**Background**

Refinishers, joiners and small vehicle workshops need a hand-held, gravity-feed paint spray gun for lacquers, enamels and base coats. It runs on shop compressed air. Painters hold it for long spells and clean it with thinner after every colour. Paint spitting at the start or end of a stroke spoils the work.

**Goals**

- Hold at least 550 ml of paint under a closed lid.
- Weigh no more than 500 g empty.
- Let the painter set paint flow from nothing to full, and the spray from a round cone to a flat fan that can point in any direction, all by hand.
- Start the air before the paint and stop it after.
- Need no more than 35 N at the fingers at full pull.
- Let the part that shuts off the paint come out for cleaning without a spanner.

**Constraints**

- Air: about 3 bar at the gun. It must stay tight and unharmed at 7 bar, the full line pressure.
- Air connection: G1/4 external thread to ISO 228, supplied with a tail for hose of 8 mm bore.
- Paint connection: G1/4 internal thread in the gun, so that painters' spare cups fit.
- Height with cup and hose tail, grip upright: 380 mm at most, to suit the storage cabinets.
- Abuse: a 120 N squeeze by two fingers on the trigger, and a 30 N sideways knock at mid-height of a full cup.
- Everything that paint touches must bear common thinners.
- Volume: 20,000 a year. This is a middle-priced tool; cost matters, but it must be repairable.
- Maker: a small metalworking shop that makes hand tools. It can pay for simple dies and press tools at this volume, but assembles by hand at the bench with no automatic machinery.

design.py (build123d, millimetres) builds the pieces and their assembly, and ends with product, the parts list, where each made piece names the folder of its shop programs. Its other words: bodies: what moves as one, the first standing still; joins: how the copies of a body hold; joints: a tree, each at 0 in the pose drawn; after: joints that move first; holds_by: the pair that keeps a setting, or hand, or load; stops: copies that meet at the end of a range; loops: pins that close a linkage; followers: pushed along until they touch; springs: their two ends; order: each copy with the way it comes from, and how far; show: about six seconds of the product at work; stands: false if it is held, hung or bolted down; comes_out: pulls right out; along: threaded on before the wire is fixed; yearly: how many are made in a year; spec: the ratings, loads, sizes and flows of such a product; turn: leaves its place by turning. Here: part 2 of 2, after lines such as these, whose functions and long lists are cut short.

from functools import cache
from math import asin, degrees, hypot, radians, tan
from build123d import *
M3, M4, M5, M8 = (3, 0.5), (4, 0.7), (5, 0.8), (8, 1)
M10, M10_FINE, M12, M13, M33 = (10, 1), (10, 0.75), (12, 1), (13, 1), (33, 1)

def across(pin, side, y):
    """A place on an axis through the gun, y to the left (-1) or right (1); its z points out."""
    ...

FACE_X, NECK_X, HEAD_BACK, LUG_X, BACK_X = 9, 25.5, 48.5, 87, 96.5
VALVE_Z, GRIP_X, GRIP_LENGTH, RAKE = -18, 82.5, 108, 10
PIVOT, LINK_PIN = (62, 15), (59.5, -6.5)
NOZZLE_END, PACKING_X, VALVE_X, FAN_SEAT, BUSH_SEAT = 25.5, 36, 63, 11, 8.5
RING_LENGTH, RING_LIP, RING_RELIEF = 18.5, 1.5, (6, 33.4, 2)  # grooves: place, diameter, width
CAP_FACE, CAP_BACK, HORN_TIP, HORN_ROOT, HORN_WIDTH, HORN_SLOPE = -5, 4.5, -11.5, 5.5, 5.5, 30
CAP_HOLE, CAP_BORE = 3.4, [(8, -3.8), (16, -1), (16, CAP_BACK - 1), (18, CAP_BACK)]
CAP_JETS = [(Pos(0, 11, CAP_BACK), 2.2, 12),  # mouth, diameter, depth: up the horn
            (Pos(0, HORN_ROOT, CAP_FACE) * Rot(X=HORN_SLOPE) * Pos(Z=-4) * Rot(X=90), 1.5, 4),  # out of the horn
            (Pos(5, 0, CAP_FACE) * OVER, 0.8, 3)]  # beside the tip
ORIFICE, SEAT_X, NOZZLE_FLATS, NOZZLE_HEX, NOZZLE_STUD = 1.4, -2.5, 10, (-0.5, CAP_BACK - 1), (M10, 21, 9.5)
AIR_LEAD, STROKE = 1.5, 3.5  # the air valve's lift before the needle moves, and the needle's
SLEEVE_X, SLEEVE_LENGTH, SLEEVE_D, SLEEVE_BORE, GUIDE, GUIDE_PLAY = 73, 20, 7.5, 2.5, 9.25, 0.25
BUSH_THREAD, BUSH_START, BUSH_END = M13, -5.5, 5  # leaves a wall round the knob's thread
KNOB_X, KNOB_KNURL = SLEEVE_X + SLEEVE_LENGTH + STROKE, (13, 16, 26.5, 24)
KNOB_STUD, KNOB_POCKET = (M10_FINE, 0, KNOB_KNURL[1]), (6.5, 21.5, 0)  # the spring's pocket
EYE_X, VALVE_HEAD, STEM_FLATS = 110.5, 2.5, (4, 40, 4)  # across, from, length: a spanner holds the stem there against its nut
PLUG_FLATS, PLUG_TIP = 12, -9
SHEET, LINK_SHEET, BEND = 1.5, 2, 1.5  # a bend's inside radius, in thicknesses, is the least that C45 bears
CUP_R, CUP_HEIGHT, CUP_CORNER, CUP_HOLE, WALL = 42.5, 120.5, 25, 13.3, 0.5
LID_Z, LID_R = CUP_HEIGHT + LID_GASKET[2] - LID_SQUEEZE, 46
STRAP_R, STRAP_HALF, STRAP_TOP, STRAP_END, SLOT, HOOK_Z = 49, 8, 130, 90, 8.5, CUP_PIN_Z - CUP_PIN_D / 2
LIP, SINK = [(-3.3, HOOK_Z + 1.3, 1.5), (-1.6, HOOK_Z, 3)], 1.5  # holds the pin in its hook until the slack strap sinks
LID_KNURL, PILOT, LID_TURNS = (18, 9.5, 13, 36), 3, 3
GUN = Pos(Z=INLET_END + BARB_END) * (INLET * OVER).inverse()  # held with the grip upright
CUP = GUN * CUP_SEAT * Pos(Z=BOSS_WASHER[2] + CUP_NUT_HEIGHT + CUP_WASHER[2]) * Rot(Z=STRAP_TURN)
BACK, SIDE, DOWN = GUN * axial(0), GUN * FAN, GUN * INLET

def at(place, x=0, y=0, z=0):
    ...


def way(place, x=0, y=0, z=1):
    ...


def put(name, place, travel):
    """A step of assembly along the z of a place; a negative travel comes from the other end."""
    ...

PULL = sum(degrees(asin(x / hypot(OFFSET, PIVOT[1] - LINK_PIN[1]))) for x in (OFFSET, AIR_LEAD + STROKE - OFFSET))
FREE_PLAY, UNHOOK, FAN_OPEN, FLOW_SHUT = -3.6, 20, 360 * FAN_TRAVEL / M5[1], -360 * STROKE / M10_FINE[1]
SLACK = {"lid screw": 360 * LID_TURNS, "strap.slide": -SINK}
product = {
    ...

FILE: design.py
    "joints": [
        # Trigger, air and paint stop at the fluid knob; their ranges hold for its setting as drawn
        {"name": "trigger", "type": "hinge", "on": "gun", "moves": "trigger", "at": at(GUN * across(PIVOT, 1, 0)), "axis": way(SIDE), "range": [FREE_PLAY, PULL]},
        # The link turns only as far as the trigger does, since its eye rides on the valve stem
        {"name": "link", "type": "hinge", "on": "trigger", "moves": "link", "at": at(GUN * across(LINK_PIN, 1, 0)), "axis": way(SIDE)},
        {"name": "air", "type": "slide", "on": "gun", "moves": "air valve", "at": at(GUN, BACK_X, 0, VALVE_Z), "axis": way(BACK), "range": [0, AIR_LEAD + STROKE]},
        {"name": "paint", "type": "slide", "on": "gun", "moves": "needle", "at": at(GUN, LUG_X), "axis": way(BACK), "range": [0, STROKE]},
        {"name": "flow", "type": "screw", "on": "gun", "moves": "fluid knob", "at": at(GUN, KNOB_X), "axis": way(BACK), "pitch": M10_FINE[1],
         "range": [FLOW_SHUT, 360 * (BUSH_END / M10_FINE[1] + 0.5)], "comes_out": True, "holds_by": ["Needle spring-1", "Fluid knob-1"]},
        {"name": "fan", "type": "screw", "on": "gun", "moves": "fan knob", "at": at(SIDE), "axis": way(SIDE), "pitch": M5[1],
         "range": [0, FAN_OPEN], "holds_by": ["Fan O-ring-1", "Fan gland-1"]},
        {"name": "ring", "type": "screw", "on": "gun", "moves": "ring", "at": at(GUN, FACE_X), "axis": way(BACK, z=-1), "pitch": M33[1],
         "range": [0, 360 * (RING_LENGTH - FACE_X + 0.5)], "comes_out": True},
        {"name": "cap", "type": "hinge", "on": "gun", "moves": "cap", "at": at(GUN, CAP_BACK), "axis": way(BACK),
         "after": {"ring": 60}, "holds_by": ["Retaining ring-1", "Air cap-1"]},
        # Once unclamped, the lid is free to turn as well
        {"name": "lid", "type": "slide", "on": "gun", "moves": "lid", "at": at(CUP, z=CUP_HEIGHT), "axis": way(CUP),
         "range": [0, 40], "after": {**SLACK, "strap.turn": UNHOOK}, "comes_out": True, "holds_by": "hand"},
        {"name": "strap", "type": "turn-slide", "on": "lid", "moves": "strap", "at": at(CUP, z=LID_Z), "axis": way(CUP),
         "range": {"slide": [-SINK, 0], "turn": [0, 166]}, "after": SLACK, "holds_by": ["Lid strap-1", "Cup pin-1"]},
        # The screw also goes 2 further in as the strap springs, until its head stops it, and further out with the lid on its clip
        {"name": "lid screw", "type": "screw", "on": "strap", "moves": "lid screw", "at": at(CUP, z=STRAP_TOP), "axis": way(CUP), "pitch": M5[1],
         "range": [0, 360 * LID_TURNS]},
    ],
    "loops": [{"between": ["air valve", "link"], "type": "slot", "at": at(GUN, EYE_X - LINK_SHEET / 2, 0, VALVE_Z), "axis": way(SIDE), "along": way(BACK)}],
    "followers": [{"joint": "air", "between": ["Stem nut-1", "Link-1"], "toward": -1}, {"joint": "paint", "between": ["Needle sleeve-1", "Link-1"], "toward": -1}],
    "stops": [
        {"joint": "trigger", "at": FREE_PLAY, "between": ["Trigger-1", "Body-1"]},
        {"joint": "air", "at": 0, "between": ["Air valve-1", "Valve seat-1"]},
        {"joint": "paint", "at": 0, "between": ["Needle-1", "Nozzle-1"]},
        {"joint": "paint", "at": STROKE, "between": ["Needle sleeve-1", "Fluid knob-1"]},
        {"joint": "flow", "at": FLOW_SHUT, "between": ["Fluid knob-1", "Needle sleeve-1"]},
        {"joint": "fan", "at": 0, "between": ["Fan knob-1", "Body-1"]},
        {"joint": "fan", "at": FAN_OPEN, "between": ["Fan clip-1", "Fan gland-1"]},
    ],
    "springs": [
        {"copy": "Needle spring-1", "from": ["needle", at(GUN, SLEEVE_X + SLEEVE_LENGTH)], "to": ["fluid knob", at(GUN, KNOB_X + KNOB_POCKET[1])]},
        {"copy": "Valve spring-1", "from": ["air valve", at(GUN, VALVE_X + VALVE_HEAD, 0, VALVE_Z)], "to": ["gun", at(GUN, BACK_X + PLUG_TIP, 0, VALVE_Z)]},
    ],
    "order": [  # threaded pieces are screwed along their last move, and O-rings and clips spring on
        {"put": ["Body-1"]}, put("Inlet nipple-1", DOWN, 15), put("Valve seat-1", BACK, 40),
        {"group": "air valve", "steps": [{"put": ["Air valve-1"]}, put("Valve O-ring-1", BACK, 30)]},
        put("@air valve", BACK, 60), put("Valve spring-1", BACK, 55), put("Valve plug-1", BACK, 35),
        {"group": "fan valve", "steps": [{"put": ["Fan knob-1"]}, put("Fan O-ring-1", SIDE, -10), put("Fan gland-1", SIDE, -20), put("Fan clip-1", BACK, -15)]},
        put("@fan valve", SIDE, 20),
        *[{"put": [name], "path": [way(BACK, z=18), way(SIDE, z=30)]} for name in ("Packing-1", "Packing nut-1")],
        put("Nozzle gasket-1", BACK, -10), put("Nozzle-1", BACK, -20),
        {"put": ["Trigger-1"], "path": [way(GUN, -12, 0, -48), way(SIDE, z=40)]}, put("Pivot screw-1", SIDE, 30), put("Nut-1", SIDE, -10),
        {"put": ["Link-1"], "path": [way(BACK, z=13), way(GUN, z=50)]}, put("Link screw-1", SIDE, 10), put("Link screw-2", SIDE, -10),
        *[{"put": [name], "path": [way(SIDE, z=y), way(GUN, z=12), way(BACK, z=15), way(GUN, z=30)]} for name, y in (("Nut-2", -8), ("Nut-3", 8))],
        put("Stem nut-1", BACK, 12),
        {"group": "needle", "steps": [{"put": ["Needle-1"]}, put("Needle sleeve-1", BACK, 35)]},
        put("Guide bush-1", BACK, 15), put("@needle", BACK, 110), put("Needle spring-1", BACK, 20), put("Fluid knob-1", BACK, 30),
        put("Air cap-1", BACK, -15), put("Retaining ring-1", BACK, -35),
        {"group": "cup", "steps": [{"put": ["Cup-1"]}, put("Cup nipple-1", CUP, 150),
                                   put("Cup pin-1", CUP * Rot(Y=90), 10), put("Cup pin-2", CUP * Rot(Y=90), -10),
                                   put("Cup washer-1", CUP, -30), put("Cup nut-1", CUP, -30)]},
        put("Boss washer-1", CUP, 10), put("@cup", CUP, 20),
        {"group": "lid", "steps": [{"put": ["Lid strap-1"]}, put("Clinch nut-1", CUP, -45), put("Lid screw-1", CUP, 20), put("Lid-1", CUP, -40),
                                   {"put": ["Lid clip-1"], "path": [way(CUP, -4.2, 0, 0), way(CUP, z=-40)]}, put("Lid gasket-1", CUP, -40)]},
        {**put("@lid", CUP, 45), "turn": {"at": at(CUP), "axis": way(CUP), "angle": UNHOOK}},
        put("Hose barb-1", DOWN, 10), put("Union nut-1", DOWN, 50),
    ],
    "show": [{"move": {"fan": FAN_OPEN}, "seconds": 1.2}, {"move": {"trigger": PULL}, "seconds": 1}, {"move": {"trigger": 0}, "seconds": 0.6},
             {"move": {"ring": 60}, "seconds": 0.4}, {"move": {"cap": 90}, "seconds": 0.8}, {"move": {"ring": 0}, "seconds": 0.4},
             {"move": {"trigger": PULL}, "seconds": 1}, {"move": {"trigger": 0}, "seconds": 0.6}],
    "stands": False,
    "spec": {
        "size": [None, None, 345], "mates": [["Inlet nipple-1", "G1/4"], ["Body-1", "G1/4"]],
        "grams": 480,
        "work": [{"drive": "trigger", "by": "finger", "out": "paint", "travel": STROKE}],
        "loads": [{"in": "Body-1", "bar": 7}, {"joint": "trigger", "newtons": 120},
                  {"on": "Cup-1", "newtons": 30, "way": [0, 1, 0], "at": at(CUP, z=CUP_HEIGHT / 2)}],  # a full cup, knocked at 3 g
        "flows": [
            {"of": "air", "bar": 3.4, "in": [0, 0, 2], "out": at(GUN, CAP_FACE + 2, 0, CAP_HOLE), "open": {"trigger": PULL}, "shut": {"trigger": 0}},
            {"of": "air", "bar": 3.4, "in": [0, 0, 2], "out": at(BACK * CAP_JETS[1][0], z=-0.8),
             "open": {"trigger": PULL, "fan": FAN_OPEN}, "shut": {"trigger": PULL, "fan": 0}},
            {"of": "paint", "bar": 0.015, "in": at(CUP), "out": at(GUN, CAP_FACE + 1.5), "open": {"trigger": PULL}, "shut": {"trigger": 0}, "bore": ORIFICE},
        ],
    },
}
